**Plate-loaded lat pulldown machine: product brief**

**Who and why**
- Commercial gyms want a seated back trainer that uses the plates they own.
- Each hand pulls outward and down, independently of the other.

**Use**
- Up to 136 kg of plates per side; users up to 150 kg.
- Each hand drops at least 600 mm, measured mid-grip. Grips 28 to 36 mm thick.
- Resistance starts light and rises through the pull. With no plates, each side starts at 50 N or less at the hand and returns by itself.
- One-arm work needs a fixed hold for the free hand, good for 500 N.
- Without tools, the seat adjusts by at least 120 mm and the thigh restraint by 200 mm. The seat carries 1500 N; the restraint resists 1600 N of lift.

**Must fit**
- Olympic plates: bore 50.4 to 51 mm, diameter up to 450 mm, 20 kg plates 40 mm thick.
- Storage for at least 12 such plates per side.

**Limits**
- At rest with storage full: 2.1 m long, 1.75 m wide, 2.3 m high.
- In use: 2.6 m wide.
- Mass without plates: 175 kg, for carrying into upstairs gyms.
- Stays upright when tilted 10°, one-arm work included. Owners dislike drilling floors.
- Between the left and right moving sides, a 25 mm finger gap (ISO 13854).

**Duty and environment**
- Indoors, with sweat and daily disinfectant.
- At least 80,000 full-load strokes.

**Business**
- 300 machines a year.
- Factory cost about €1,500; selling price about €3,500.
- We are a medium-sized fitness equipment maker with our own fabrication, machining and assembly. Regular suppliers cover castings, forgings, extrusions, sheet and wire work, plastics, rubber, woodwork, upholstery, heat treatment and surface finishing.

---

**What the hands and plates demand**

A full side weighs 136 × 9.81 = 1334 N. The hand has to drop 600 mm while moving outward, against a resistance that grows. Cables over pulleys could do this, but ropes and sheaves wear and need guards. A rigid lever on a shaft needs neither, and its geometry sets the resistance curve.

**Why the arms cross**

The pivots sit 255 mm either side of centre. If each hand used the pivot on its own side, the upper grip would stand almost straight above it at a radius of about 640 mm. A 62° swing would then drop it only 640 × (1 − cos 62°) = 340 mm. Reaching 600 mm would take 86° and throw the hands 640 mm outward.

So each arm crosses to the opposite pivot. The upper grip works at 807 mm radius, drops 775 mm and moves out about 300 mm. The lower grip, at 675 mm radius, drops about 675 mm. One diagonal runs in front of the crossbar and the other behind it, so they pass like scissors.

**Shaping the resistance**

The plates hang on a cranked lower leg. At rest the horn is 193 mm outboard of the pivot; after 62° it is 655 mm out. Full plates therefore take 1334 × 193/807 = 319 N at the upper grip to start and 1083 N at the end. With the arm's own weight I design for 1300 N.

An empty arm would fall toward the user, because its upper half is long. A 190 × 125 × 80 mm steel block on the leg's end weighs 14.9 kg and sits 317 mm outboard at rest, which is worth 57 N at the grip. A hidden ballast bar adds about 10 N. The price is mass, and an empty pull that also grows.

**The pivot**

The rear arm is the worst case. A pull of 1300 N acts 875 mm in front of its near bearing, and the plates act 185 mm behind it: 1138 − 247 = 891 N m. On a 40 mm journal that is 142 MPa. A 25 mm journal would see about 580 MPa and yield, since the shaft is S355.

The shaft has a 50 mm body and journals of 40 and 30 mm. It runs in a 6308 bearing next to the arm and a 6406 at the far end, 95 mm apart. The far bearing carries 891/0.095 = 9.4 kN against a static rating of about 24 kN. A circlip and a bolted retainer locate it; the near bearing floats on its journal. The circlip is one turn of 5.5 × 2 mm flat wire. Its 14 mm gap closes by π × 3.5 = 11 mm to pass the bore; a stamped one for this bore is 3 mm thick and stiff.

Both bearings are 90 mm across, so the housing is 100 mm. The short tube that joins the lower leg to the diagonal is 85 mm long, with 5 mm walls, and turns 22 mm clear of the housing.

**Arms**

The arms are S355 box tube, 75 × 50 mm. Diagonals, necks and lower legs have 5 mm walls. The shaft's hole leaves only 12 mm at either edge of the diagonal's 75 mm faces, and the neck's weld to the beam is a fatigue-critical joint. The beams keep 3 mm: 1300 N × 758 mm on 14.1 cm³ gives 70 MPa.

The overhead handles are 28 × 5 mm tube. At 195 mm from the beam's cap, 1300 N gives 142 MPa. Rubber sleeves bring them to 32 mm.

Gravity returns each leg to a rubber bumper. At the other end the diagonal meets a sleeved peg through the column. A 1500 N pull against that stop loads the peg with 1500 × 807/257 = 4.7 kN, or about 220 MPa at its 24 mm neck.

**Holding the tower up**

Both arms at full load tip the tower forward with about 1.45 kN m. A column standing alone would bend its 8 mm foot flange at nearly 600 MPa. A front post and a rear connector therefore brace it 947 and 1122 mm above the floor, and should leave roughly 125 N m at the foot. Both earn their place twice: the post carries the seat, and the connector ties in the plate-storage uprights.

Sideways, four outriggers steady the base. They are 75 × 50 mm tube welded to the rails, and put the feet 125 mm further out on each side. A load of 5 kN on a foot, 85 mm from the rail, bends its outrigger with 425 N m, or 38 MPa.

**Plates**

The load horns are 50 mm bar with 305 mm free: seven 40 mm plates and a collar. Solid bar adds about 4 kg over a 4 mm wall tube, which helps the empty arm return. Four storage horns of 48.3 mm tube hold seven plates each. They splay 20° rearward.

**Seat and thigh restraint**

The seat stem slides in a lined socket, with seven holes at 25 mm steps. Two foam rollers sit on a V-shaped bar that straddles the post and swings to five positions 10° apart. A lift of 1600 N acts 383 mm from the axle and the locking pin 100 mm from it, so the pin carries 6.1 kN: 96 MPa in shear on 9 mm. The pin is hardened 42CrMo4.

**Processes that suit 300 a year**

The cost aim rules out patterns and dies for the frame. Castings could form the arm joints neatly, but sawn and mitred stock tube needs only welding jigs. Most of the frame shares one 75 × 50 mm section.

- Flanges and gussets are laser-cut from stock plate.
- Handles are draw-bent, with straight lengths for the clamp.
- Shafts, locking pins and pivot caps are turned.
- Bearing housings are turned from heavy tube, then honed after welding, with a run-out at each shoulder.
- The deck is punched and embossed aluminium: about 7 kg, against 20 kg in steel of the same thickness.
- Frames are powder-coated; horns and seat stem are chromed against plate wear and sweat.

Bearings, circlips, bushes, knobs, the seat liner, the long grip sleeves, the signs and fasteners are bought.

**Assembly**

1. Fit feet and deck to the base, then bolt on the tower, bumpers and stop sleeves.
2. Press in the bearings, fit the circlips and stick on the bumper signs.
3. Slide in each arm's shaft; fit retainer, load horn and cap.
4. Add connector, centre handle, storage uprights and horns.
5. Fit the roller carrier, then the post, seat socket and seat.
6. Anchor the base if the owner wishes, and check that both arms return.

**Check against the brief**

- Hand drop: met, 675 and 775 mm mid-grip against 600. Grips: met, 32 mm within 28 to 36.
- Rising resistance: met, 319 to 1083 N from full plates at the upper grip.
- Empty start and return: estimated at 22 and 28 N at the upper grips, against 50; to be tested. It climbs to about 160 to 175 N at the end, which beginners will notice.
- 136 kg per side: to be tested. A 1500 N pull on the empty rear arm against its stop sets the size of the bearings. It puts (1500 × 875 + 4700 × 43)/95 = 15.9 kN on the far one, as the peg pushes 43 mm behind the near one, and 15.9 + 4.7 − 1.5 = 19.1 kN on the near one. Both have static ratings of about 24 kN. A 6206 and a 6908 would fit a 70 mm housing, but would take 14.4 and 17.6 kN on ratings of about 11 and 10 kN. The tower's foot flange is the part I trust least at full load; its 125 N m has to be worked out from the braces' stiffness before release.
- Free-hand hold: 500 N gives at most about 53 MPa in its tube; to be tested.
- Seat travel: met, 150 mm against 120. Thigh restraint: met, 262 mm at mid-roller against 200. Their 1500 and 1600 N loads: to be tested.
- Plate fit: met as drawn, 50 and 48.3 mm horns in 50.4 mm bores; the drawing must keep the load horns under that after chroming. Storage: met, 14 plates per side against 12.
- Size at rest, storage full: met, about 1.83 × 1.56 × 2.08 m within 2.1 × 1.75 × 2.3. Width in use: met, about 2.3 m within 2.6.
- Mass: missed, about 249 kg against 175. The 5 mm walls, solid blocks, ballast and horns cause it. Leaving out both 14.9 kg end blocks would still leave 219 kg, so I ask the buyer: may it go upstairs in its bolted sections? Until the answer comes, the miss stays open.
- Tilt: not surely shown. With one full arm raised and a 75 kg sitter, it would tip at about 8° on feet under the rails. Even with all the weight at the very top, feet 2.08 m × (tan 10° − tan 8°) = 74 mm further out would do. The outriggers give 125 mm, because a gym may fill only the storage beside the loaded arm. The centre of weight then lies about 405 mm from the middle and 785 mm up, so 10° needs 405 + 785 × tan 10° = 543 mm; the feet reach 559 mm. Those 16 mm rest on an estimated centre of weight, and a lighter sitter or squeezed feet eat into them: work both out, and lengthen the outriggers if need be. The rails keep four floor-anchor holes for owners who want them.
- Finger gap between the arms: estimated at 26.6 mm at the tightest pass, against 25; to be gauged, once the weld tolerances are shown to fit in 1.6 mm. The legs still close onto their bumpers and can crush a hand there. A leg meets its rubber 504 mm from the pivot, so 62° lifts it about 520 mm clear, and a fixed guard that lets it back in would let a hand in too. The shoulder under each bumper therefore carries a crushing-hazard sign front and rear; that lowers the risk but doesn't remove it. The diagonals close onto the stop peg too, which has no sign. Both hazards are unsolved: a risk assessment must settle whether the arms need dampers or the gaps moving covers.
- 80,000 strokes: not shown; to be tested. The overhead handles' welds at the beam caps see 142 MPa, twice the beams' 70, so their fatigue life has to be calculated first.
- Sweat and disinfectant: to be tested.
- Cost: not costed; the parts must be priced against the €1,500 before release. Common tube, a frame without patterns or dies, and bought bearings serve it.

design.py (build123d, millimetres) builds the pieces and their assembly, and ends with product, the parts list, where each made piece names the folder of its shop programs. Its other words: bodies: what moves as one, the first standing still; joins: how the copies of a body hold; joints: a tree, each at 0 in the pose drawn; after: joints that move first; holds_by: the pair that keeps a setting, or hand, or load; stops: copies that meet at the end of a range; springs: their two ends; order: each copy with the way it comes from, and how far; show: about six seconds of the product at work; carries: the load of its use; yearly: how many are made in a year; spec: the ratings, loads, sizes and flows of such a product. Part 1 of 3:

FILE: design.py
"""Plate-loaded rotary lat pulldown. The column stands at the origin, the seat toward -y."""
from dataclasses import dataclass, field
from itertools import pairwise
from math import asin, atan2, cos, degrees, hypot, radians, sin, sqrt, tan

from build123d import *


X, Y, Z = Vector(1, 0, 0), Vector(0, 1, 0), Vector(0, 0, 1)
SIDES, ARMS = (-1, 1), ("front arm", "rear arm")  # left, right; the left pivot carries the front arm
UP = (Align.CENTER, Align.CENTER, Align.MIN)
DOWN = (Align.CENTER, Align.CENTER, Align.MAX)

# Stock
WIDE, NARROW, WALL, TUBE_R = 75, 50, 3, 5  # 11 gauge wall
HEAVY_WALL = 5  # of the diagonals, the necks, the offset tubes, the lower arms, the crossbar and its braces, which carry the load's full moment
FLAT, EDGE, SQUARE = (WIDE, NARROW), (NARROW, WIDE), (NARROW, NARROW)
PLATE_T, HEAVY_T, CAP_T, WELD_GAP, STRETCH = 6, 8, 3, 0.2, 1  # rubber rings are stretched over their seats
M6_HOLE, M8_HOLE, M10_HOLE, M12_HOLE = 6.6, 9, 11, 13
WASHERS = {6: (6.4, 12, 1.6), 8: (8.4, 16, 1.6), 10: (10.5, 20, 2)}  # ISO 7089
# Sleeves keep the through bolts from denting the tubes, and tapped bosses take the base's bolts from above
CRUSH_D, BOSS_D = 16, 20  # both are welded in and dressed flush with the tube
RIVET_NUT_D, RIVET_NUT_HEAD, RIVET_NUT_L, RIVET_NUT_THREAD = 9, 10, 12, 7  # M6, as set
FLANGE_L, FLANGE_PITCH = 165, 125
POST_FLANGE_L, POST_PITCH = 180, 140

# Base; with 136 kg drawn up on one arm and a 75 kg sitter it would tip at 8 degrees on feet under the rails, so outriggers carry the feet
OUTRIGGER_L = 125
ANCHORS_Y = (80, 560)  # holes in each rail for M12 floor anchors, over 20 mm packers
FOOT_L, FOOT_H, FOOT_WEB, FOOT_PITCH, FOOT_RELIEF, FOOT_SINK = 80, 20, 8, 52, 26, 14
RAIL_X, REAR_Y, FRONT_Y, CORNER_CUT, FRONT_FOOT_Y = 397, 785, -772, 105, -545
BASE_Z, BASE_TOP = FOOT_H + NARROW / 2, FOOT_H + NARROW
DECK_T, DECK_INSET, DECK_REAR_Y = 4, 3, -40
LEDGE_W, LEDGE_T = 35, 10  # under the deck's rear edge
DECK_SIDE_Y, DECK_MIDDLE_Y = (-85, -575), (-65, -620)
LUG_L, LUG_W, LUG_H, LUG_PITCH, LUG_MARGIN = 20, 5.5, 1.5, 36, 24

# Tower
TOWER_FLANGE_L, TOWER_BOLTS_X = 700, (-327, -222, -62, 62, 222, 327)
TOWER_Y, TOWER_Z = (WIDE - NARROW) / 2, BASE_TOP + HEAVY_T  # legs and flange are flush with the column's front
PIVOT_X, PIVOT_Z, LEG_X, BRACE_X, SLOPE = 255, 1315, 275, 168, 44
PEG_Z, PEG_D, PEG_L, SLEEVE_D, SLEEVE_L = 1252, 30, 250, 32, 80
PEG_END_D, PEG_FILLET = 24, 2  # under the sleeves
PEG_WASHER = (27, 10.5, 2)  # NF E 25-514 L, M10; it stays below the squeezed sleeve
BUMPER_L, BUMPER_W, BUMPER_H, BUMPER_AT, BUMPER_PITCH, BUMPER_SINK = 125, 60, 60, 86, 76, 22
SIGN = (80, 38, 1)  # warns of crushed hands, on the front and rear of each shoulder

# Pivot; 136 kg on a horn bends the rear shaft with up to 890 N m: 75 MPa at its welds, 142 MPa at the near journal
# The near bearing floats on its journal. The far one is clamped on the shaft and lies between a shoulder and a circlip.
HOUSING_D, HOUSING_L, HOUSING_BORE, HOUSING_GAP = 100, 140, 78, 5
BEARING_D, NEAR_SINK, FAR_SINK = 90, 8, 14
NEAR_BORE, NEAR_W, NEAR_RING, NEAR_BALL = 40, 23, 56.1, 15.08  # 6308
FAR_BORE, FAR_W, FAR_RING, FAR_BALL = 30, 23, 50.3, 16.7  # 6406
BEARING_SEAT, JOURNAL_PLAY = BEARING_D - 0.02, 0.02  # N7 seats; g7 journals, which slide in by hand
SEAT_DEPTHS, FAR_FACE = (NEAR_SINK + NEAR_W, FAR_SINK + FAR_W), HOUSING_L - FAR_SINK
RUN_OUT_D, RUN_OUT_L = 90.4, 2.5  # for the hone, at each seat's shoulder
CIRCLIP_D, CIRCLIP_BORE, CIRCLIP_T, CIRCLIP_GAP, CIRCLIP_GROOVE = 93.5, 82.5, 2, 14, 2.15  # flat wire, for a 90 bore
STUB_D, SHAFT_STUB = 32, 8
SHAFT_D, SHAFT_LAND, SHAFT_FILLET, SHAFT_WAIST, SHAFT_LEAD, SHAFT_SHORT, RETAINER_D = 50, 6, 4, 38, 4, 1, 44
PIVOT_CAP_T, PIVOT_CAP_SPIGOT, PIVOT_CAP_D, PIVOT_CAP_HOLLOW = 5, 8, BEARING_D - 0.1, 10.5
SET_SCREW_M, CAP_SCREW_Z = 4, HOUSING_L - 5  # a set screw from below keeps the cap
BLIND_THREAD, BLIND_HOLE = 26, 32  # in the ends of shafts and pegs

# Arms; s runs up the diagonal from the pivot, u across it and outward
ARM_ANGLE, TAIL_S, KNEE_S, BEAM_S, BEAM_END_Y = 60, -160, 674, 840, -609
DIAGONAL_Y, BLOCK_L = WIDE / 2 + 1.5 * NARROW, 85
CRANK_S, CRANK_U, WAIST_X, WAIST_Z, SHANK_L, LOAD_AT = -112, 48, 130, 983, 552, 442
WEIGHT_L, WEIGHT_W, WEIGHT_H, WEIGHT_R, WEIGHT_CHAMFER = 190, 80, 125, 3, 2
BALLAST_L, BALLAST_W, BALLAST_T, BALLAST_SINK = 350, 60, 35, 5  # a bar in each shank, so that an empty arm returns firmly
GUSSET_W, GUSSET_FLARE = 16, 62
WAIST_GUSSET_W, WAIST_GUSSET_ENDS = 42, 48

# Handles
HANDLE_D, HANDLE_R, GRIP_D = 28, 56, 32
HANDLE_WALL, UPPER_TAIL = 5, 6  # of the overhead handles; the upper one is welded to both faces of the beam's cap
UPPER_REACH, UPPER_SPAN, UPPER_RETURN, UPPER_DIP = 195, 225, 311, 51
LOWER_Y, LOWER_STUB, LOWER_DROP, LOWER_BEND, LOWER_RETURN = -515, 35, 312, 125, 431
CENTRE_Y, CENTRE_Z, CENTRE_SPAN, CENTRE_DROP, CENTRE_R, STANDOFF_H = -105, 1142, 194, 199, 42, 25
COLLAR_D, COLLAR_L, COLLAR_BORE, COLLAR_GAP, GRIP_CAP_END = 38, 14, 29, 4, 4

# Plate storage; the horns take Olympic plates with a 51 bore
CONNECTOR_Z, PAD_T, UPRIGHT_Y, SPLAY, UPRIGHT_RISE, STORAGE_Z = 1122, 10, 680, 20, 190, (335, 815)
HORN_D, HORN_WALL, STORAGE_HORN_L = 48.3, 4, 300
LOAD_HORN_D, LOAD_HORN_L, LOAD_HORN_CHAMFER = 50, 365, 3  # solid, with room for 136 kg and a spring collar
HORN_FLANGE_L, HORN_FLANGE_W, HORN_FLANGE_T, HORN_PITCH = 140, 60, 10, 105
HORN_VENT = 12  # drains the plating bath
BUFFER_D, STORAGE_BUFFER_L, LOAD_BUFFER_L, OLYMPIC_BORE = 75, 8, 60, 51

# Front post and seat
POST_Y, POST_Z, POST_RISE = -415, 947, 148
SEAT_Y, SEAT_BEAM_Z, SOCKET_W, SOCKET_Z, SOCKET_L = -673, 257, 60, 100, 302
LINER_L, LINER_LIP, LINER_PLAY = 160, 3, 0.3
STEM_Z, STEM_L, SEAT_PIN_Z, SEAT_STEP, SEAT_STEPS, SLOT_W = 115, 330, 329, 25, range(-1, 6), 9
OVERRUN = 0.5  # past the last holes; the pin's taper lifts the seat off the stop screw, and the pin carries the sitter
SEAT_PLATE, SEAT_BOLTS = (120, 150), (85, 115)
SEAT_WIDE, SEAT_NARROW, SEAT_L, SEAT_R, SEAT_SHIFT = 320, 145, 290, 25, 30
BOARD_T, FOAM_T, CROWN_H, CROWN_LEAN, VINYL_T, WRAP = 18, 42, 11, 15, 1, 18
T_NUT_D, T_NUT_L, T_NUT_FLANGE, T_NUT_T, WELD_NUT_H, WELD_NUT_FLATS = 10, 15, 22, 1.5, 6.5, 14
SEAM_Z = BOARD_T + FOAM_T - CROWN_H
STAPLES, STAPLE_W, STAPLE_L, STAPLE_WIRE = 20, 12.8, 10, 0.8

# Thigh rollers
CARRIER_Y, CARRIER_Z, CARRIER_ANGLE, CARRIER_T = -47, 725, 11, 20
INDEX_R, INDEX_ANGLES, SECTOR_R, SECTOR_ANGLE, STOP_ANGLE = 100, range(-19, 22, 10), 120, 43, 34
CHEEK_R, CHEEK_TAB, SECTOR_FILLET = 35, 60, 20  # the cheek and both tabs
HUB_D, HUB_L, AXLE_D, AXLE_PLAY, BUSH_D, BUSH_L, BUSH_FLANGE = 38, 67.5, 25, 0.08, 30, 12, 3
AXLE_FLOAT = 1  # the end covers are screwed against the axle's ends and leave the fork unclamped
AXLE_L = WIDE + 2 * HEAVY_T + AXLE_FLOAT  # through sector and cheek, which are reamed in line
BUSH_TIGHT = 0.05
END_COVER_D, END_COVER_T, END_COVER_WEB, END_COVER_SINK = 45, 8, 5, 20
BAR_D, BAR_R, BAR_APEX, BAR_LEG, BAR_ANGLE = 25, 50, 225, 319, 45
ROLLER_D, ROLLER_L, ROLLER_EDGE, DOME_D, DOME_H, DOME_WALL, DISC_D, DISC_T = 125, 180, 3, 112, 13, 3, 44, 7
DISC_SINK = 22.4  # takes the head of an ISO 10642 M10

# Pop pins
BARREL_D, BARREL_L, CHAMBER_D, NOSE_L, PIN_THREAD, PIN_THREAD_L, PIN_CAP_T, PIN_CAP_FLATS = 25, 60, 14.5, 26, 16, 8, 5, 22
PIN_D, PIN_HOLE, PIN_OUT, PIN_STROKE, PIN_COLLAR_D, PIN_COLLAR_L, PIN_ROD_D = 9, 9.5, 10, 10, 14, 4, 8
PIN_PLAY, TAPER_L, TAPER_ANGLE, RELIEF_D, RELIEF_L = 0.2, 4, 12, 13.8, 2.5
SPRING_D, SPRING_WIRE, SPRING_COILS, SPRING_FREE = 12, 1.2, 6, 29
SPRING_L = BARREL_L - NOSE_L - PIN_COLLAR_L - PIN_THREAD_L
KNOB_D, KNOB_L, KNOB_GAP, KNOB_THREAD = 43, 26, 1, 12


def polar(length, angle):
    return Vector(length * cos(radians(angle)), length * sin(radians(angle)))


def frame(origin, z_dir, x_dir=None):
    return Location(Plane(origin=origin, x_dir=x_dir, z_dir=z_dir))


def point(place, x=0, y=0, z=0):
    return (place * Pos(x, y, z)).position


def way(place, x=0, y=0, z=1):
    return point(place, x, y, z) - place.position


FLIP = Rot(180, 0, 0)


# Box tubes

@dataclass
class Tube:
    """A sawn length of box tube along x. A hole is (x, face, diameter, kind): through, wall, or nut for a rivet nut."""
    section: tuple
    length: float
    place: Location
    mitres: tuple = (0, 0)
    bevel: float = 0
    wall: float = WALL
    holes: list = field(default_factory=list)
    sleeves: list = field(default_factory=list)
    nuts: list = field(default_factory=list)

    @property
    def radius(self):
        return TUBE_R - WALL + self.wall

    def mouth(self, x, face):
        return Vector(x, face.Y * self.section[0] / 2, face.Z * self.section[1] / 2)

    def depth(self, face, kind):
        return abs(face.Y) * self.section[0] + abs(face.Z) * self.section[1] if kind == "through" else self.wall

    def drill(self, places, face, d, kind="through"):
        self.holes += [(x, face, d, kind) for x in places]

    def bolt(self, places, face):
        """Holes for M10 bolts; a crush sleeve goes in from the face that the flange lies on."""
        self.drill(places, face, CRUSH_D + WELD_GAP, "wall")
        self.drill(places, face, M10_HOLE)
        self.sleeves += [self.place * frame(self.mouth(x, face), face) for x in places]

    def boss(self, places):
        """Holes for tapped bosses, which run through from top to bottom."""
        self.drill(places, Z, BOSS_D + WELD_GAP)
        self.sleeves += [self.place * frame(self.mouth(x, Z), Z) for x in places]

    def rivet(self, places, face):
        self.drill(places, face, RIVET_NUT_D, "nut")
        self.nuts += [self.place * frame(self.mouth(x, face), face) for x in places]


def mitred(section, points, start=0, end=0, normal=None):
    """The tubes along a flat centre line, mitred at its corners. The section's first size lies in that plane."""
    points = [Vector(p) for p in points]
    runs = [b - a for a, b in pairwise(points)]
    normal = normal or runs[0].cross(runs[1])
    halves = [a.get_angle(b) / 2 for a, b in pairwise(runs)]
    cuts = zip([start, *halves], [*(-half for half in halves), end])
    return [Tube(section, run.length, frame(p, normal, run), cut) for p, run, cut in zip(points, runs, cuts)]


def straight(section, a, b, normal, start=0, end=0):
    return mitred(section, [a, b], start, end, normal)[0]


def pair(middle, pitch):
    return middle - pitch / 2, middle + pitch / 2


def sawn(tube):
    w, h = tube.section
    first, last, bevel = (tan(radians(a)) for a in (*tube.mitres, tube.bevel))
    with BuildPart() as part:
        with BuildSketch(Plane.YZ.offset(-w)):
            RectangleRounded(w, h, tube.radius)
            offset(amount=-tube.wall, mode=Mode.SUBTRACT)
        extrude(amount=tube.length + 2 * w)
        split(bisect_by=Plane(origin=(0, 0, 0), z_dir=(1, -first, 0)))
        split(bisect_by=Plane(origin=(tube.length, 0, 0), z_dir=(-1, last, bevel)))
        for x, face, d, kind in tube.holes:
            with Locations(frame(tube.mouth(x, face), face)):
                if kind == "nut":
                    CounterSinkHole(d / 2, RIVET_NUT_HEAD / 2, tube.wall, 90)
                else:
                    Cylinder(d / 2, tube.depth(face, kind), align=DOWN, mode=Mode.SUBTRACT)
    return part.part


# Base
CORNERS = [(-RAIL_X, REAR_Y), (-RAIL_X, FRONT_Y + CORNER_CUT), (CORNER_CUT - RAIL_X, FRONT_Y)]
CORNERS += [(-x, y) for x, y in reversed(CORNERS)]
LEFT_RAIL, CORNER, FRONT_BAR, RIGHT_CORNER, RIGHT_RAIL = mitred(FLAT, [(x, y, BASE_Z) for x, y in CORNERS])
FEET_Y = (FRONT_FOOT_Y, UPRIGHT_Y + FLANGE_PITCH / 2)
for rail in (LEFT_RAIL, RIGHT_RAIL):
    rail_y = rail.place.position.Y
    rail.boss([abs(y - rail_y) for y in pair(UPRIGHT_Y, FLANGE_PITCH)])
    rail.drill([abs(y - rail_y) for y in ANCHORS_Y], Z, M12_HOLE)
    rail.rivet([abs(y - rail_y) for y in DECK_SIDE_Y], Z)
OUTER_X = RAIL_X + WIDE / 2
OUTRIGGERS = [straight(FLAT, (s * OUTER_X, y, BASE_Z), (s * (OUTER_X + OUTRIGGER_L), y, BASE_Z), Z) for y in FEET_Y for s in SIDES]
for outrigger in OUTRIGGERS:
    outrigger.rivet(pair(OUTRIGGER_L - FOOT_L / 2, FOOT_PITCH), -Z)
INNER_X = RAIL_X - WIDE / 2
CROSS_MEMBER = straight(FLAT, (-INNER_X, TOWER_Y, BASE_Z), (INNER_X, TOWER_Y, BASE_Z), Z)
CROSS_MEMBER.boss([INNER_X + x for x in TOWER_BOLTS_X])
SPINE_Y = TOWER_Y - WIDE / 2
SPINE = straight(FLAT, (0, SPINE_Y, BASE_Z), (0, FRONT_Y + WIDE / 2, BASE_Z), Z)
SPINE.rivet([SPINE_Y - y for y in DECK_MIDDLE_Y], Z)
RIBS = [straight(FLAT, (s * WIDE / 2, POST_Y, BASE_Z), (s * INNER_X, POST_Y, BASE_Z), Z) for s in SIDES]
for rib in RIBS:
    rib.boss([(POST_PITCH - WIDE) / 2])
LEDGE_L = INNER_X - WIDE / 2
LEDGES = [Pos(s * (INNER_X - LEDGE_L / 2), SPINE_Y - LEDGE_W / 2, BASE_TOP - LEDGE_T / 2) for s in SIDES]
FEET = [frame(point(t.place, OUTRIGGER_L - FOOT_L / 2, 0, -NARROW / 2), -Z, X) for t in OUTRIGGERS]

# The deck lies with its rear edge on x and runs toward +y
DECK = frame((0, DECK_REAR_Y, BASE_TOP), Z, -X)
DECK_X, DECK_L = RAIL_X + WIDE / 2 - DECK_INSET, DECK_REAR_Y - FRONT_Y + WIDE / 2 - DECK_INSET
DECK_CUT = CORNER_CUT + (WIDE / 2 - DECK_INSET) * (2 - sqrt(2))
DECK_SCREWS = [(s * RAIL_X, DECK_REAR_Y - y) for y in DECK_SIDE_Y for s in SIDES] + [(0, DECK_REAR_Y - y) for y in DECK_MIDDLE_Y]
DECK_BOLTS = [(x, DECK_REAR_Y - POST_Y) for x in pair(0, POST_PITCH)]


def tread():
    """Middle and angle of each lug, clear of the edges, the screws and the post's flange."""
    grid = [(i * LUG_PITCH + LUG_PITCH / 2, j * LUG_PITCH + LUG_PITCH / 2, 45 if (i + j) % 2 else -45)
            for j in range(1, int(DECK_L / LUG_PITCH)) for i in range(-12, 12)]
    return [(x, y, a) for x, y, a in grid
            if abs(x) + y < DECK_X + DECK_L - DECK_CUT - LUG_MARGIN
            and min(hypot(x - u, y - v) for u, v in DECK_SCREWS) > LUG_MARGIN
            and (abs(x) > POST_FLANGE_L / 2 + LUG_L / 2 or abs(y - DECK_BOLTS[0][1]) > WIDE / 2 + LUG_L / 2)]


# Tower
COLUMN = straight(FLAT, (0, 0, TOWER_Z), (0, 0, PIVOT_Z - NARROW / 2), Y)
COLUMN.bolt([z - TOWER_Z for z in pair(POST_Z, POST_PITCH) + pair(CONNECTOR_Z, FLANGE_PITCH)], -Z)
COLUMN.drill([PEG_Z - TOWER_Z], Z, PEG_D + WELD_GAP)
SHOULDER_X, FALL = WIDE / 2 + CAP_T, tan(radians(SLOPE))
SHOULDER_Z = WAIST_Z - (SHOULDER_X - WAIST_X) * FALL - (NARROW + BUMPER_H) / cos(radians(SLOPE))
LEG_Z = SHOULDER_Z - (LEG_X - SHOULDER_X) * FALL
LEGS, SHOULDERS = zip(*(mitred(EDGE, [(s * x, TOWER_Y, z) for x, z in ((LEG_X, TOWER_Z), (LEG_X, LEG_Z), (SHOULDER_X, SHOULDER_Z))], end=-SLOPE)
                        for s in SIDES))
for shoulder in SHOULDERS:
    shoulder.rivet(pair(BUMPER_AT, BUMPER_PITCH), -Y)
BUMPERS = [t.place * frame(t.mouth(BUMPER_AT, -Y), -Y, X) for t in SHOULDERS]
SIGNS = [t.place * frame(t.mouth(BUMPER_AT, face), face, X) for t in SHOULDERS for face in (Z, -Z)]
CROSSBAR_X = PIVOT_X - sqrt(HOUSING_D ** 2 - NARROW ** 2) / 2
CROSSBAR = straight(SQUARE, (-CROSSBAR_X, 0, PIVOT_Z), (CROSSBAR_X, 0, PIVOT_Z), Y)
BRACE_Z = PIVOT_Z - NARROW / 2
BRACES = [straight(SQUARE, (s * WIDE / 2, 0, BRACE_Z - BRACE_X + WIDE / 2), (s * BRACE_X, 0, BRACE_Z), -s * Y, 45, -45) for s in SIDES]
for tube in (CROSSBAR, *BRACES):
    tube.wall = HEAVY_WALL
PIVOTS = [frame((s * PIVOT_X, s * (DIAGONAL_Y - NARROW / 2 - HOUSING_GAP), PIVOT_Z), -s * Y, -Z) for s in SIDES]
NEAR_BEARINGS, FAR_BEARINGS, FAR_FACES = ([p * Pos(0, 0, z) for p in PIVOTS] for z in (NEAR_SINK, FAR_FACE - FAR_W, FAR_FACE))
CAP_SCREW = frame((PIVOT_CAP_D / 2 + SET_SCREW_M, 0, CAP_SCREW_Z), X)
PEG_ENDS = [frame((0, s * PEG_L / 2, PEG_Z), s * Y) for s in SIDES]
STANDOFF = straight((STANDOFF_H, NARROW), (0, -NARROW / 2 - PLATE_T, CENTRE_Z),
                    (0, CENTRE_Y + sqrt(HANDLE_D ** 2 - STANDOFF_H ** 2) / 2, CENTRE_Z), X)


# Arms
def arm_point(side, s, y=0, u=0):
    p = polar(s, 180 - ARM_ANGLE) + polar(u, 90 - ARM_ANGLE)
    return Vector(side * (PIVOT_X + p.X), y, PIVOT_Z + p.Y)


def arm_way(side, s=0, u=0):
    return arm_point(side, s, 0, u) - arm_point(side, 0)


def upper_arm(side):
    y = side * DIAGONAL_Y
    return mitred(EDGE, [arm_point(side, *p) for p in ((TAIL_S, y), (KNEE_S, y), (BEAM_S, y - NECK_RUN), (BEAM_S, BEAM_END_Y))])


def lower_arm(side):
    knee_u = (WAIST_X - arm_point(1, CRANK_S).X) / sin(radians(ARM_ANGLE))
    tip = Vector(WAIST_X, WAIST_Z) + polar(SHANK_L, -SLOPE)
    return mitred(EDGE, [arm_point(side, CRANK_S, 0, CRANK_U), arm_point(side, CRANK_S, 0, knee_u),
                         (side * WAIST_X, 0, WAIST_Z), (side * tip.X, 0, tip.Y)])


NECK_RUN = BEAM_S - KNEE_S
DIAGONALS, NECKS, BEAMS = zip(*map(upper_arm, SIDES))
CRANKS, WAISTS, SHANKS = zip(*map(lower_arm, SIDES))
for tube in DIAGONALS + NECKS + CRANKS + WAISTS + SHANKS:
    tube.wall = HEAVY_WALL
WAIST_GUSSETS = [t.place * Pos(0, NARROW / 2, -PLATE_T / 2) for t in WAISTS]

BLOCKS = [straight(FLAT, *(arm_point(s, at, s * (DIAGONAL_Y - NARROW)) for at in (TAIL_S, TAIL_S + BLOCK_L)), s * Y) for s in SIDES]
for tube in BLOCKS:
    tube.wall = HEAVY_WALL
DIAGONALS[0].drill([-TAIL_S], Y, SHAFT_D + WELD_GAP)
for beam in BEAMS:
    beam.drill([beam.length + BEAM_END_Y - LOWER_Y], Y, HANDLE_D + WELD_GAP)
for shank, rear in zip(SHANKS, (Z, -Z)):
    shank.bolt(pair(LOAD_AT, HORN_PITCH), rear)
BALLAST_Y = NARROW / 2 - HEAVY_WALL - BALLAST_T / 2  # it lies against the shank's upper wall
BALLASTS = [t.place * Pos(SHANK_L - BALLAST_SINK, BALLAST_Y) for t in SHANKS]
BALLAST_HOLES = [(x - SHANK_L + BALLAST_SINK, -BALLAST_Y) for x in pair(LOAD_AT, HORN_PITCH)]  # the crush sleeves pass through
SWING = ARM_ANGLE + degrees(atan2(PIVOT_Z - PEG_Z, PIVOT_X) - asin((WIDE + SLEEVE_D) / 2 / hypot(PIVOT_X, PIVOT_Z - PEG_Z)))


def start_of(tube):
    return tube.place * frame((0, 0, 0), -X, Y if tube.section == FLAT else Z)


def end_of(tube):
    return tube.place * frame((tube.length, 0, 0), X, Y if tube.section == FLAT else Z)


END_CAPS = [start_of(LEFT_RAIL), end_of(RIGHT_RAIL)]
END_CAPS += [p for d, b, c in zip(DIAGONALS, BLOCKS, CRANKS) for p in (start_of(d), start_of(b), end_of(b), start_of(c))]

# Handles: the corners of each centre line, in its own plane
UPPER_PATH = [(-HEAVY_T - UPPER_TAIL, 0), (UPPER_REACH, 0), (UPPER_REACH, UPPER_SPAN), (UPPER_REACH - UPPER_RETURN, UPPER_SPAN)]

LOWER_PATH = [(-LOWER_STUB, 0), (LOWER_DROP, 0), Vector(LOWER_DROP, 0) + polar(LOWER_RETURN, LOWER_BEND)]
CENTRE_PATH = [(-CENTRE_DROP, -CENTRE_SPAN / 2), (0, -CENTRE_SPAN / 2), (0, CENTRE_SPAN / 2), (-CENTRE_DROP, CENTRE_SPAN / 2)]
UPPER_COLLAR, LOWER_COLLAR = COLLAR_GAP, NARROW / 2 + COLLAR_GAP
CENTRE_GRIP_L = CENTRE_DROP - CENTRE_R - 2 * COLLAR_L


def gripped(path, collar):
    """The part of a handle between its collar and its cap."""
    a, b = Vector(path[-2]), Vector(path[-1])
    return [(collar + COLLAR_L, 0), *path[1:-1], b - (b - a).normalized() * COLLAR_L]


def tip_of(a, b):
    return frame(b, Vector(b) - Vector(a), Z)


UPPER_GRIP_PATH, LOWER_GRIP_PATH = gripped(UPPER_PATH, UPPER_COLLAR), gripped(LOWER_PATH, LOWER_COLLAR)
DIP = polar(1, UPPER_DIP)
UPPERS = [frame(arm_point(s, BEAM_S, BEAM_END_Y - HEAVY_T), Y.cross(Vector(s * DIP.X, 0, DIP.Y)), -Y) for s in SIDES]
LOWERS = [frame(arm_point(s, BEAM_S, LOWER_Y), s * Y, arm_way(s, -1)) for s in SIDES]
CENTRE = frame((0, CENTRE_Y, CENTRE_Z), Y, Z)
CENTRE_TIPS = [CENTRE * tip_of(*CENTRE_PATH[1::-1]), CENTRE * tip_of(*CENTRE_PATH[2:])]
HANDLE_TIPS = [p * tip_of(*path[-2:]) for i in (0, 1) for p, path in ((UPPERS[i], UPPER_PATH), (LOWERS[i], LOWER_PATH))]
GRIP_CAPS = [p * Pos(0, 0, -COLLAR_L) for p in HANDLE_TIPS + CENTRE_TIPS]
COLLARS = [p * frame((at, 0, 0), X, Z) for i in (0, 1) for p, at in ((UPPERS[i], UPPER_COLLAR), (LOWERS[i], LOWER_COLLAR))]
COLLARS += [p * Pos(0, 0, CENTRE_R - CENTRE_DROP) for p in CENTRE_TIPS]
SET_SCREW = frame((COLLAR_D / 2, 0, COLLAR_L / 2), X)

# Plate storage
PAD_X, UPRIGHT_Z = NARROW / 2 + PAD_T, BASE_TOP + PLATE_T
UPRIGHT_TOP_Y = UPRIGHT_Y - (RAIL_X - PAD_X - PLATE_T) * tan(radians(SPLAY))
CONNECTOR = straight(FLAT, (0, NARROW / 2 + PLATE_T, CONNECTOR_Z), (0, UPRIGHT_TOP_Y + FLANGE_L / 2 + 2 * PLATE_T, CONNECTOR_Z), X)
CONNECTOR.drill(pair(UPRIGHT_TOP_Y - NARROW / 2 - PLATE_T, FLANGE_PITCH), Z, M10_HOLE)
END_CAPS += [end_of(CONNECTOR), *map(end_of, OUTRIGGERS)]


def upright(side):
    foot, run = Vector(side * RAIL_X, UPRIGHT_Y), polar(UPRIGHT_RISE, SPLAY)
    tubes = mitred(EDGE, [foot + Z * UPRIGHT_Z, foot + Z * (CONNECTOR_Z - UPRIGHT_RISE), foot + (-side * run.X, -run.Y, CONNECTOR_Z),
                          (side * (PAD_X + PLATE_T), UPRIGHT_TOP_Y, CONNECTOR_Z)])
    tubes[-1].bevel = side * SPLAY
    return tubes


UPRIGHTS, UPRIGHT_SLOPES, UPRIGHT_TOPS = zip(*map(upright, SIDES))
for tube in UPRIGHTS:
    tube.bolt([at for z in STORAGE_Z for at in pair(z - UPRIGHT_Z, HORN_PITCH)], -Y)
STORAGE = [t.place * frame(t.mouth(z - UPRIGHT_Z, -Y), -Y, X) for t in UPRIGHTS for z in STORAGE_Z]
LOADS = [frame(point(t.place, LOAD_AT) + Y * WIDE / 2, Y, way(t.place, 1, 0, 0)) for t in SHANKS]
ROOT = Pos(0, 0, HORN_FLANGE_T)

# Front post and seat
POST_FOOT_Z, POST_FRONT = BASE_TOP + DECK_T + HEAVY_T, POST_Y - NARROW / 2
POST, POST_SLOPE, POST_TOP = mitred(EDGE, [(0, POST_Y, POST_FOOT_Z), (0, POST_Y, POST_Z - POST_RISE),
                                           (0, POST_Y + POST_RISE, POST_Z), (0, -NARROW / 2 - HEAVY_T, POST_Z)])
POST.bolt(pair(SEAT_BEAM_Z - POST_FOOT_Z, FLANGE_PITCH), -Y)
SEAT_BEAM = straight(FLAT, (0, POST_FRONT - PLATE_T, SEAT_BEAM_Z), (0, SEAT_Y + SOCKET_W / 2, SEAT_BEAM_Z), X)
SOCKET = straight((SOCKET_W, SOCKET_W), (0, SEAT_Y, SOCKET_Z), (0, SEAT_Y, SOCKET_Z + SOCKET_L), -X)
SOCKET.drill([SEAT_PIN_Z - SOCKET_Z], -Z, BARREL_D + WELD_GAP, "wall")
SOCKET.drill([SEAT_PIN_Z - SOCKET_Z], Z, M8_HOLE, "wall")
STEM = straight(SQUARE, (0, SEAT_Y, STEM_Z), (0, SEAT_Y, STEM_Z + STEM_L), -X)
STEM.drill([SEAT_PIN_Z - STEM_Z - n * SEAT_STEP for n in SEAT_STEPS], -Z, PIN_HOLE, "wall")
STEM.drill([STEM_L - SEAT_STEP], Z, PIN_HOLE, "wall")  # drains the plating bath
SEAT_RANGE = [SEAT_STEPS[0] * SEAT_STEP - OVERRUN, SEAT_STEPS[-1] * SEAT_STEP + OVERRUN]
SLOT_AT, SLOT_L = SEAT_PIN_Z - STEM_Z - sum(SEAT_RANGE) / 2, SEAT_RANGE[1] - SEAT_RANGE[0] + 8  # for the M8 stop screw
SEAT = Pos(0, SEAT_Y, STEM_Z + STEM_L + PLATE_T)
SEAT_HOLES = [(x, y) for x in pair(0, SEAT_BOLTS[0]) for y in pair(0, SEAT_BOLTS[1])]
SEAT_STOP = frame((-SOCKET_W / 2, SEAT_Y, SEAT_PIN_Z), -X)

# Flanges lie on z = 0, with their bolts along x
FLANGES = [frame((s * RAIL_X, UPRIGHT_Y, BASE_TOP), Z, Y) for s in SIDES] + [frame((s * PAD_X, UPRIGHT_TOP_Y, CONNECTOR_Z), s * X, Y) for s in SIDES]
FLANGES += [frame((0, s * NARROW / 2, CONNECTOR_Z), s * Y, Z) for s in SIDES] + [frame((0, POST_FRONT, SEAT_BEAM_Z), -Y, Z)]
POST_FLANGES = [frame((0, POST_Y, BASE_TOP + DECK_T), Z, X), frame((0, -NARROW / 2, POST_Z), -Y, Z)]

# Thigh rollers: x runs forward from the axle, y up, z toward the sector
AXLE = frame((0, CARRIER_Y, CARRIER_Z), -X, -Y)
CARRIER = AXLE * Rot(0, 0, CARRIER_ANGLE)
BAR = CARRIER * frame((BAR_APEX, 0, 0), Y, X)
BAR_PATH = [polar(BAR_LEG, BAR_ANGLE), (0, 0), polar(BAR_LEG, -BAR_ANGLE)]
ROLLERS = [BAR * tip_of((0, 0), end) * Pos(0, 0, DISC_T - DOME_H - ROLLER_L) for end in BAR_PATH[::2]]
DOMES = [p for r in ROLLERS for p in (r * FLIP, r * Pos(0, 0, ROLLER_L))]
DOME_SEAT = Pos(0, 0, DOME_H - DISC_T)
AXLE_ENDS = [AXLE * Pos(0, 0, WIDE / 2), AXLE * FLIP * Pos(0, 0, WIDE / 2)]
END_COVERS = [p * Pos(0, 0, (AXLE_L - WIDE) / 2) for p in AXLE_ENDS]
INDEX_MIDDLE = (INDEX_ANGLES[0] + INDEX_ANGLES[-1]) / 2
STOPS = [polar(INDEX_R, a) for a in pair(INDEX_MIDDLE, 2 * STOP_ANGLE)]
STOP_GAP = degrees(2 * asin((BARREL_D + 13) / 4 / INDEX_R))  # the barrel meets the head of an M8 screw
CARRIER_RANGE = list(pair(INDEX_MIDDLE - CARRIER_ANGLE, 2 * (STOP_ANGLE - STOP_GAP)))
PINS = [frame((SOCKET_W / 2 - WALL, SEAT_Y, SEAT_PIN_Z), X), CARRIER * Pos(INDEX_R, 0, WIDE / 2 - 2) * FLIP]
SPRING_Z = NOSE_L + PIN_COLLAR_L


# Sawn tubes
def make_left_rail(): return sawn(LEFT_RAIL)
def make_right_rail(): return sawn(RIGHT_RAIL)
def make_corner(): return sawn(CORNER)
def make_front_bar(): return sawn(FRONT_BAR)
def make_cross_member(): return sawn(CROSS_MEMBER)
def make_spine(): return sawn(SPINE)
def make_rib(): return sawn(RIBS[0])
def make_outrigger(): return sawn(OUTRIGGERS[0])
def make_column(): return sawn(COLUMN)
def make_leg(): return sawn(LEGS[0])
def make_shoulder(): return sawn(SHOULDERS[0])
def make_brace(): return sawn(BRACES[0])
def make_diagonal(): return sawn(DIAGONALS[0])
def make_neck(): return sawn(NECKS[0])
def make_front_beam(): return sawn(BEAMS[0])
def make_rear_beam(): return sawn(BEAMS[1])
def make_offset_tube(): return sawn(BLOCKS[0])
def make_crank_tube(): return sawn(CRANKS[0])
def make_waist_tube(): return sawn(WAISTS[0])
def make_left_shank(): return sawn(SHANKS[0])
def make_right_shank(): return sawn(SHANKS[1])
def make_connector(): return sawn(CONNECTOR)
def make_upright(): return sawn(UPRIGHTS[0])
def make_upright_slope(): return sawn(UPRIGHT_SLOPES[0])
def make_left_upright_top(): return sawn(UPRIGHT_TOPS[0])
def make_right_upright_top(): return sawn(UPRIGHT_TOPS[1])
def make_post(): return sawn(POST)
def make_post_slope(): return sawn(POST_SLOPE)
def make_post_top(): return sawn(POST_TOP)
def make_seat_beam(): return sawn(SEAT_BEAM)
def make_seat_socket(): return sawn(SOCKET)


CROSSBAR_COPES = pair(CROSSBAR_X, 2 * PIVOT_X)
STANDOFF_COPES = [-CENTRE_Y - NARROW / 2 - PLATE_T]


def coped(tube, centres, d):
    with BuildPart() as part:
        add(sawn(tube))
        with Locations(*((x, 0) for x in centres)):
            Cylinder(d / 2, tube.section[1], mode=Mode.SUBTRACT)
    return part.part


def make_crossbar(): return coped(CROSSBAR, CROSSBAR_COPES, HOUSING_D)
def make_standoff(): return coped(STANDOFF, STANDOFF_COPES, HANDLE_D)


def make_seat_stem():
    with BuildPart() as part:
        add(sawn(STEM))
        with BuildSketch(Plane(origin=STEM.mouth(SLOT_AT, Z))):
            SlotOverall(SLOT_L, SLOT_W)
        extrude(amount=-WALL, mode=Mode.SUBTRACT)
    return part.part


# Round stock
def ring(d, bore, length):
    with BuildPart() as part:
        with BuildSketch():
            Circle(d / 2)
            Circle(bore / 2, mode=Mode.SUBTRACT)
        extrude(amount=length)
    return part.part


def make_storage_horn(): return ring(HORN_D, HORN_D - 2 * HORN_WALL, STORAGE_HORN_L)
def make_storage_buffer(): return ring(BUFFER_D, HORN_D - STRETCH, STORAGE_BUFFER_L)
def make_load_buffer(): return ring(BUFFER_D, LOAD_HORN_D - STRETCH, LOAD_BUFFER_L)
def make_stop_sleeve(): return ring(SLEEVE_D, PEG_END_D - STRETCH, SLEEVE_L)
def make_centre_grip(): return ring(GRIP_D, HANDLE_D - STRETCH, CENTRE_GRIP_L)
def make_crush_sleeve(): return ring(CRUSH_D, M10_HOLE, NARROW - WALL)
def make_long_crush_sleeve(): return ring(CRUSH_D, M10_HOLE, WIDE - HEAVY_WALL)
def make_retainer(): return ring(RETAINER_D, M12_HOLE, HEAVY_T)
def make_roller_stop(): return ring(DISC_D, BAR_D + WELD_GAP, PLATE_T)
def make_roller_foam(): return ring(ROLLER_D - 2 * VINYL_T, BAR_D - 2 * STRETCH, ROLLER_L - 2 * VINYL_T)
def make_pin_spring(): return ring(SPRING_D, SPRING_D - 2 * SPRING_WIRE, SPRING_L)  # the room that its coils take


def make_ledge():
    with BuildPart() as part:
        Box(LEDGE_L, LEDGE_W, LEDGE_T)
    return part.part


def make_load_horn():
    with BuildPart() as part:
        Cylinder(LOAD_HORN_D / 2, LOAD_HORN_L, align=UP)
        chamfer(part.edges().sort_by(Axis.Z)[-1], LOAD_HORN_CHAMFER)
    return part.part


def make_ballast():
    with BuildPart() as part:
        Box(BALLAST_L, BALLAST_T, BALLAST_W, align=(Align.MAX, Align.CENTER, Align.CENTER))
        with Locations(*BALLAST_HOLES):
            Hole((CRUSH_D + 1) / 2)
    return part.part


def make_counterweight():
    with BuildPart() as part:
        with BuildSketch(Plane.YZ):
            RectangleRounded(WEIGHT_W, WEIGHT_H, WEIGHT_R, align=(Align.CENTER, Align.MIN))
        extrude(amount=WEIGHT_L / 2, both=True)
        chamfer([e for i in (0, -1) for e in part.edges().group_by(Axis.X)[i]], WEIGHT_CHAMFER)
    return part.part


COARSE = {4: 0.7, 6: 1, 8: 1.25, 10: 1.5, 12: 1.75}


def blind_thread(m):
    """What a drill and a tap take from a face at z = 0."""
    core = (m - COARSE[m]) / 2
    return turned([(0, 0), (m / 2, 0), (m / 2, -BLIND_THREAD), (core, -BLIND_THREAD), (core, -BLIND_HOLE), (0, -BLIND_HOLE - 0.6 * core)])


def ends(length):
    return Pos(0, 0, length / 2), FLIP * Pos(0, 0, length / 2)


def make_boss():
    with BuildPart() as part:
        Cylinder(BOSS_D / 2, NARROW, align=DOWN)
        add(blind_thread(10), mode=Mode.SUBTRACT)
    return part.part


def make_stop_peg():
    with BuildPart() as part:
        Cylinder(PEG_END_D / 2, PEG_L)
        Cylinder(PEG_D / 2, PEG_L - 2 * (SLEEVE_L + PEG_FILLET))
        rims = part.edges().filter_by(GeomType.CIRCLE).group_by(SortBy.RADIUS)[0].sort_by(Axis.Z)
        fillet(rims[1:3], PEG_FILLET)
        chamfer([part.edges().sort_by(Axis.Z)[i] for i in (0, -1)], 1)
        with Locations(*ends(PEG_L)):
            add(blind_thread(10), mode=Mode.SUBTRACT)
    return part.part


def make_carrier_axle():
    with BuildPart() as part:
        Cylinder((AXLE_D - AXLE_PLAY) / 2, AXLE_L)
        chamfer(part.edges().filter_by(GeomType.CIRCLE), 1)
        with Locations(*ends(AXLE_L)):
            add(blind_thread(10), mode=Mode.SUBTRACT)
    return part.part


# Bent tubes
def bent(path, radius, d, bore=0):
    with BuildPart() as part:
        with BuildLine() as centre:
            FilletPolyline(*path, radius=radius)
        with BuildSketch(Plane(origin=path[0], z_dir=Vector(path[1]) - Vector(path[0]))):
            Circle(d / 2)
            if bore:
                Circle(bore / 2, mode=Mode.SUBTRACT)
        sweep(path=centre.line)
    return part.part


def make_upper_handle(): return bent(UPPER_PATH, HANDLE_R, HANDLE_D, HANDLE_D - 2 * HANDLE_WALL)
def make_lower_handle(): return bent(LOWER_PATH, HANDLE_R, HANDLE_D, HANDLE_D - 2 * HANDLE_WALL)
def make_centre_handle(): return bent(CENTRE_PATH, CENTRE_R, HANDLE_D, HANDLE_D - 2 * WALL)
def make_upper_grip(): return bent(UPPER_GRIP_PATH, HANDLE_R, GRIP_D, HANDLE_D - STRETCH)
def make_lower_grip(): return bent(LOWER_GRIP_PATH, HANDLE_R, GRIP_D, HANDLE_D - STRETCH)


def make_roller_bar():
    with BuildPart() as part:
        add(bent(BAR_PATH, BAR_R, BAR_D))
        with Locations(*(tip_of((0, 0), end) for end in BAR_PATH[::2])):
            add(blind_thread(10), mode=Mode.SUBTRACT)
    return part.part


# Flat pieces
def plate(length, width, thickness, holes=(), d=M10_HOLE):
    with BuildPart() as part:
        with BuildSketch():
            RectangleRounded(length, width, TUBE_R)
            if holes:
                with Locations(*holes):
                    Circle(d / 2, mode=Mode.SUBTRACT)
        extrude(amount=thickness)
    return part.part


def row(pitch):
    return [(x, 0) for x in pair(0, pitch)]

def make_end_cap(): return plate(WIDE, NARROW, CAP_T)
def make_sign(): return plate(*SIGN)
def make_shoulder_cap(): return plate(WIDE - 4, WIDE + 2 * WALL, CAP_T)  # its seam stays behind the column's front
def make_beam_cap(): return plate(WIDE, NARROW, HEAVY_T, [(0, 0)], HANDLE_D + WELD_GAP)
def make_flange(): return plate(FLANGE_L, WIDE, PLATE_T, row(FLANGE_PITCH))
def make_post_flange(): return plate(POST_FLANGE_L, WIDE, HEAVY_T, row(POST_PITCH))
def make_tower_flange(): return plate(TOWER_FLANGE_L, WIDE, HEAVY_T, [(x, 0) for x in TOWER_BOLTS_X])
def make_connector_pad(): return plate(FLANGE_L, WIDE - 2 * TUBE_R, PAD_T, row(FLANGE_PITCH), 10)
def make_seat_plate(): return plate(*SEAT_PLATE, PLATE_T, SEAT_HOLES, M8_HOLE)

def make_horn_flange():
    with BuildPart() as part:
        add(plate(HORN_FLANGE_L, HORN_FLANGE_W, HORN_FLANGE_T, row(HORN_PITCH), 10))
        Hole(HORN_VENT / 2)
    return part.part


def make_waist_gusset():
    """In the hollow of the lower arm's crank; x runs down the waist tube."""
    waist = WAISTS[0]
    first, last = waist.mitres
    top, bottom = NARROW / 2 * tan(radians(first)), waist.length + NARROW / 2 * tan(radians(last))
    a, b = (Vector(x - WAIST_GUSSET_ENDS / tan(radians(2 * mitre)), WAIST_GUSSET_ENDS) for x, mitre in ((top, first), (bottom, last)))
    with BuildPart() as part:
        with BuildSketch():
            with BuildLine():
                Polyline(a, (top, 0), (bottom, 0), b)
                ThreePointArc(b, ((a.X + b.X) / 2, WAIST_GUSSET_W), a)
            make_face()
        extrude(amount=PLATE_T)
    return part.part


def make_gusset():
    """In the inside of the neck; x runs up the diagonal from its knee."""
    inner, step = NARROW / 2, NARROW / 2 * tan(radians(22.5))
    foot, head = Vector(-step, inner), Vector(NECK_RUN - inner, NECK_RUN + step)
    out, flat = polar(GUSSET_W, 135), polar(GUSSET_W, 45)
    with BuildPart() as part:
        with BuildSketch():
            Polygon(foot - X * GUSSET_FLARE, foot, head, head + Y * GUSSET_FLARE, head + Y * GUSSET_FLARE - X * PLATE_T,
                    head + out - flat, foot + out + flat, foot - X * GUSSET_FLARE + Y * PLATE_T, align=None)
        extrude(amount=PLATE_T)
    return part.part


def cheek_outline():
    with BuildSketch() as outline:
        Circle(CHEEK_R)
        Rectangle(CHEEK_TAB, 2 * CHEEK_R, align=(Align.MAX, Align.CENTER))
    return outline.sketch


def make_cheek(bore=AXLE_D):
    with BuildPart() as part:
        extrude(cheek_outline(), HEAVY_T)
        Hole(bore / 2)
    return part.part


def make_sector(bore=AXLE_D):
    tips = [polar(SECTOR_R, a) for a in pair(INDEX_MIDDLE, 2 * SECTOR_ANGLE)]
    with BuildPart() as part:
        with BuildSketch() as outline:
            with BuildLine():
                Polyline(tips[0], (0, -CHEEK_R), (-CHEEK_TAB, -CHEEK_R), (-CHEEK_TAB, CHEEK_R), (0, CHEEK_R), tips[1])
                ThreePointArc(tips[1], polar(SECTOR_R, INDEX_MIDDLE), tips[0])
            make_face()
            fillet(outline.vertices().sort_by(Axis.X)[-2:], 2 * TUBE_R)
            fillet(outline.vertices().filter_by_position(Axis.X, -1, 1), SECTOR_FILLET)
        extrude(amount=HEAVY_T)
        Hole(bore / 2)
        with Locations(*(polar(INDEX_R, a) for a in INDEX_ANGLES)):
            Hole(PIN_HOLE / 2)
        with Locations(*STOPS):
            Hole(8 / 2)
    return part.part


def make_carrier_arm():
    reach = BAR_APEX + BAR_R * (1 / sin(radians(BAR_ANGLE)) - 1)
    with BuildPart() as part:
        with BuildSketch():
            half = [(HUB_D / 4, HUB_D / 2), (INDEX_R, BARREL_D / 2 + CARRIER_T + 0.5), (reach - BAR_D / 4, HUB_D / 2)]
            Polygon(*((x, -y) for x, y in half), *reversed(half), align=None)
            for x, d in ((0, HUB_D), (INDEX_R, BARREL_D + WELD_GAP), (reach, BAR_D)):
                with Locations((x, 0)):
                    Circle(d / 2, mode=Mode.SUBTRACT)
        extrude(amount=CARRIER_T)
    return part.part


def make_deck():
    with BuildPart() as lug:
        with BuildSketch():
            SlotOverall(LUG_L + 2 * LUG_H, LUG_W + 2 * LUG_H)
        extrude(amount=LUG_H, taper=45)
    with BuildPart() as part:
        with BuildSketch() as outline:
            Rectangle(2 * DECK_X, DECK_L, align=(Align.CENTER, Align.MIN))
            chamfer(outline.vertices().group_by(Axis.Y)[-1], DECK_CUT)
            for holes, d in ((DECK_SCREWS, M6_HOLE), (DECK_BOLTS, M10_HOLE)):
                with Locations(*holes):
                    Circle(d / 2, mode=Mode.SUBTRACT)
        extrude(amount=DECK_T)
        for z, mode in ((DECK_T, Mode.ADD), (0, Mode.SUBTRACT)):  # embossed from below
            with Locations(*(Location((x, y, z), a) for x, y, a in tread())):
                add(lug.part, mode=mode)
    return part.part


# Turned pieces
def turned(profile):
    """A solid of revolution about z from (radius, z) corners."""
    with BuildPart() as part:
        with BuildSketch(Plane.XZ):
            Polygon(*profile, align=None)
        revolve(axis=Axis.Z)
    return part.part


def make_housing():
    with BuildPart() as part:
        Cylinder(HOUSING_D / 2, HOUSING_L, align=UP)
        for end, depth in zip((FLIP, Pos(0, 0, HOUSING_L)), SEAT_DEPTHS):
            with Locations(end):
                CounterBoreHole(HOUSING_BORE / 2, BEARING_SEAT / 2, depth)
                with Locations((0, 0, -depth)):
                    Cylinder(RUN_OUT_D / 2, RUN_OUT_L, align=UP, mode=Mode.SUBTRACT)
        chamfer([e for i in (0, -1) for e in part.edges().group_by(Axis.Z)[i]], 0.5)
        with Locations((0, 0, FAR_FACE)):
            Cylinder(CIRCLIP_D / 2, CIRCLIP_GROOVE, align=UP, mode=Mode.SUBTRACT)
        with Locations(frame((HOUSING_D / 2, 0, CAP_SCREW_Z), X)):
            Hole(SET_SCREW_M / 2, HOUSING_D / 4)
    return part.part


# The stub's end, both ends of the body, the near journal's end, the far journal's shoulder and end
SHAFT_Z = (-HOUSING_GAP - NARROW - SHAFT_STUB, -HOUSING_GAP - NARROW, SHAFT_LAND - HOUSING_GAP, SEAT_DEPTHS[0] + 2, FAR_FACE - FAR_W, FAR_FACE - SHAFT_SHORT)
NEAR_JOURNAL, FAR_JOURNAL = NEAR_BORE - JOURNAL_PLAY, FAR_BORE - JOURNAL_PLAY


def make_pivot_shaft():
    start, back, front, near, shoulder, end = SHAFT_Z
    steps = [(STUB_D, start), (STUB_D, back), (SHAFT_D, back), (SHAFT_D, front), (NEAR_JOURNAL, front), (NEAR_JOURNAL, near),
             (SHAFT_WAIST, near + SHAFT_LEAD), (SHAFT_WAIST, shoulder), (FAR_JOURNAL, shoulder), (FAR_JOURNAL, end)]
    with BuildPart() as part:
        add(turned([(0, start), *((d / 2, z) for d, z in steps), (0, end)]))
        rims = part.edges().filter_by(GeomType.CIRCLE).group_by(Axis.Z)
        fillet([rims[i].sort_by(SortBy.RADIUS)[0] for i in (1, 2)], SHAFT_FILLET)
        chamfer([e for i in (0, -1) for e in part.edges().group_by(Axis.Z)[i]], 1)
        with Locations((0, 0, end)):
            add(blind_thread(12), mode=Mode.SUBTRACT)
    return part.part


def make_pivot_cap():
    with BuildPart() as part:
        Cylinder(HOUSING_D / 2, PIVOT_CAP_T, align=UP)
        Cylinder(PIVOT_CAP_D / 2, PIVOT_CAP_SPIGOT, align=DOWN)
        chamfer([e for i in (0, -1) for e in part.edges().group_by(Axis.Z)[i]], 1)
        with Locations((0, 0, -PIVOT_CAP_SPIGOT)):
            Cylinder(RETAINER_D / 2 + 2, PIVOT_CAP_HOLLOW, align=UP, mode=Mode.SUBTRACT)  # clears the retainer and its bolt
    return part.part


def grip_fitting(length):
    with BuildPart() as part:
        Cylinder(COLLAR_D / 2, length, align=UP)
        chamfer(part.edges().filter_by(GeomType.CIRCLE), 1)
        Cylinder(COLLAR_BORE / 2, COLLAR_L, align=UP, mode=Mode.SUBTRACT)
        with Locations(SET_SCREW):
            Hole(SET_SCREW_M / 2, COLLAR_D / 2)
    return part.part


def make_collar(): return grip_fitting(COLLAR_L)
def make_grip_cap(): return grip_fitting(COLLAR_L + GRIP_CAP_END)


def make_carrier_hub():
    with BuildPart() as part:
        Cylinder(HUB_D / 2, HUB_L)
        Hole(BUSH_D / 2)
        chamfer(part.edges().filter_by(GeomType.CIRCLE), 0.5)
    return part.part


def make_end_cover():
    with BuildPart() as part:
        Cylinder(END_COVER_D / 2, END_COVER_T, align=UP)
        chamfer(part.edges().sort_by(Axis.Z)[-1], END_COVER_T - END_COVER_WEB)
        with Locations((0, 0, END_COVER_T)):
            CounterBoreHole(M10_HOLE / 2, END_COVER_SINK / 2, END_COVER_T - END_COVER_WEB)
    return part.part


def make_roller_disc():
    with BuildPart() as part:
        Cylinder(DISC_D / 2, DISC_T, align=UP)
        chamfer(part.edges().sort_by(Axis.Z)[-1], 1)
        with Locations((0, 0, DISC_T)):
            CounterSinkHole(M10_HOLE / 2, DISC_SINK / 2, counter_sink_angle=90)
    return part.part


def make_pin_barrel():
    with BuildPart() as part:
        Cylinder(BARREL_D / 2, BARREL_L, align=UP)
        with Locations((0, 0, BARREL_L)):
            CounterBoreHole((PIN_D + PIN_PLAY) / 2, CHAMBER_D / 2, BARREL_L - NOSE_L)
            Hole(PIN_THREAD / 2, PIN_THREAD_L + 3)
    return part.part


PLUNGER_Z = (-PIN_OUT, NOSE_L, SPRING_Z, SPRING_Z + SPRING_L - PIN_STROKE, BARREL_L + PIN_CAP_T + KNOB_GAP + KNOB_THREAD)
TAPER = TAPER_L * tan(radians(TAPER_ANGLE))


def make_plunger():
    tip, collar, spring, shoulder, end = PLUNGER_Z
    with BuildPart() as part:
        with Locations((0, 0, tip)):
            Cone(PIN_D / 2 - TAPER, PIN_D / 2, TAPER_L, align=UP)
        for d, start, stop in ((PIN_D, tip + TAPER_L, shoulder), (PIN_COLLAR_D, collar, spring), (PIN_ROD_D, shoulder, end)):
            with Locations((0, 0, start)):
                Cylinder(d / 2, stop - start, align=UP)
        chamfer(part.edges().sort_by(Axis.Z)[-1], 0.5)
    return part.part


def make_pin_cap():
    with BuildPart() as part:
        with BuildSketch():
            RegularPolygon(PIN_CAP_FLATS / 2, 6, major_radius=False)
        extrude(amount=PIN_CAP_T)
        Cylinder(PIN_THREAD / 2, PIN_THREAD_L, align=DOWN)
        chamfer(part.edges().group_by(Axis.Z)[0], 1)
        Cylinder(PIN_THREAD / 2, RELIEF_L, align=DOWN, mode=Mode.SUBTRACT)
        Cylinder(RELIEF_D / 2, RELIEF_L, align=DOWN)  # thread relief
        Hole((PIN_ROD_D + PIN_PLAY) / 2)
    return part.part


# Rubber, plastics and upholstery
def rubber_block(length, width, height, pitch, sink):
    with BuildPart() as part:
        with BuildSketch():
            RectangleRounded(length, width, TUBE_R)
        extrude(amount=height)
        fillet(part.edges().group_by(Axis.Z)[-1], 3)
        with Locations(*((x, 0, height) for x in pair(0, pitch))):
            CounterBoreHole(M6_HOLE / 2, sink / 2, height - FOOT_WEB)
        Hole(FOOT_RELIEF / 2)  # cores the block out
    return part.part


def make_foot(): return rubber_block(FOOT_L, WIDE, FOOT_H, FOOT_PITCH, FOOT_SINK)
def make_bumper(): return rubber_block(BUMPER_L, BUMPER_W, BUMPER_H, BUMPER_PITCH, BUMPER_SINK)
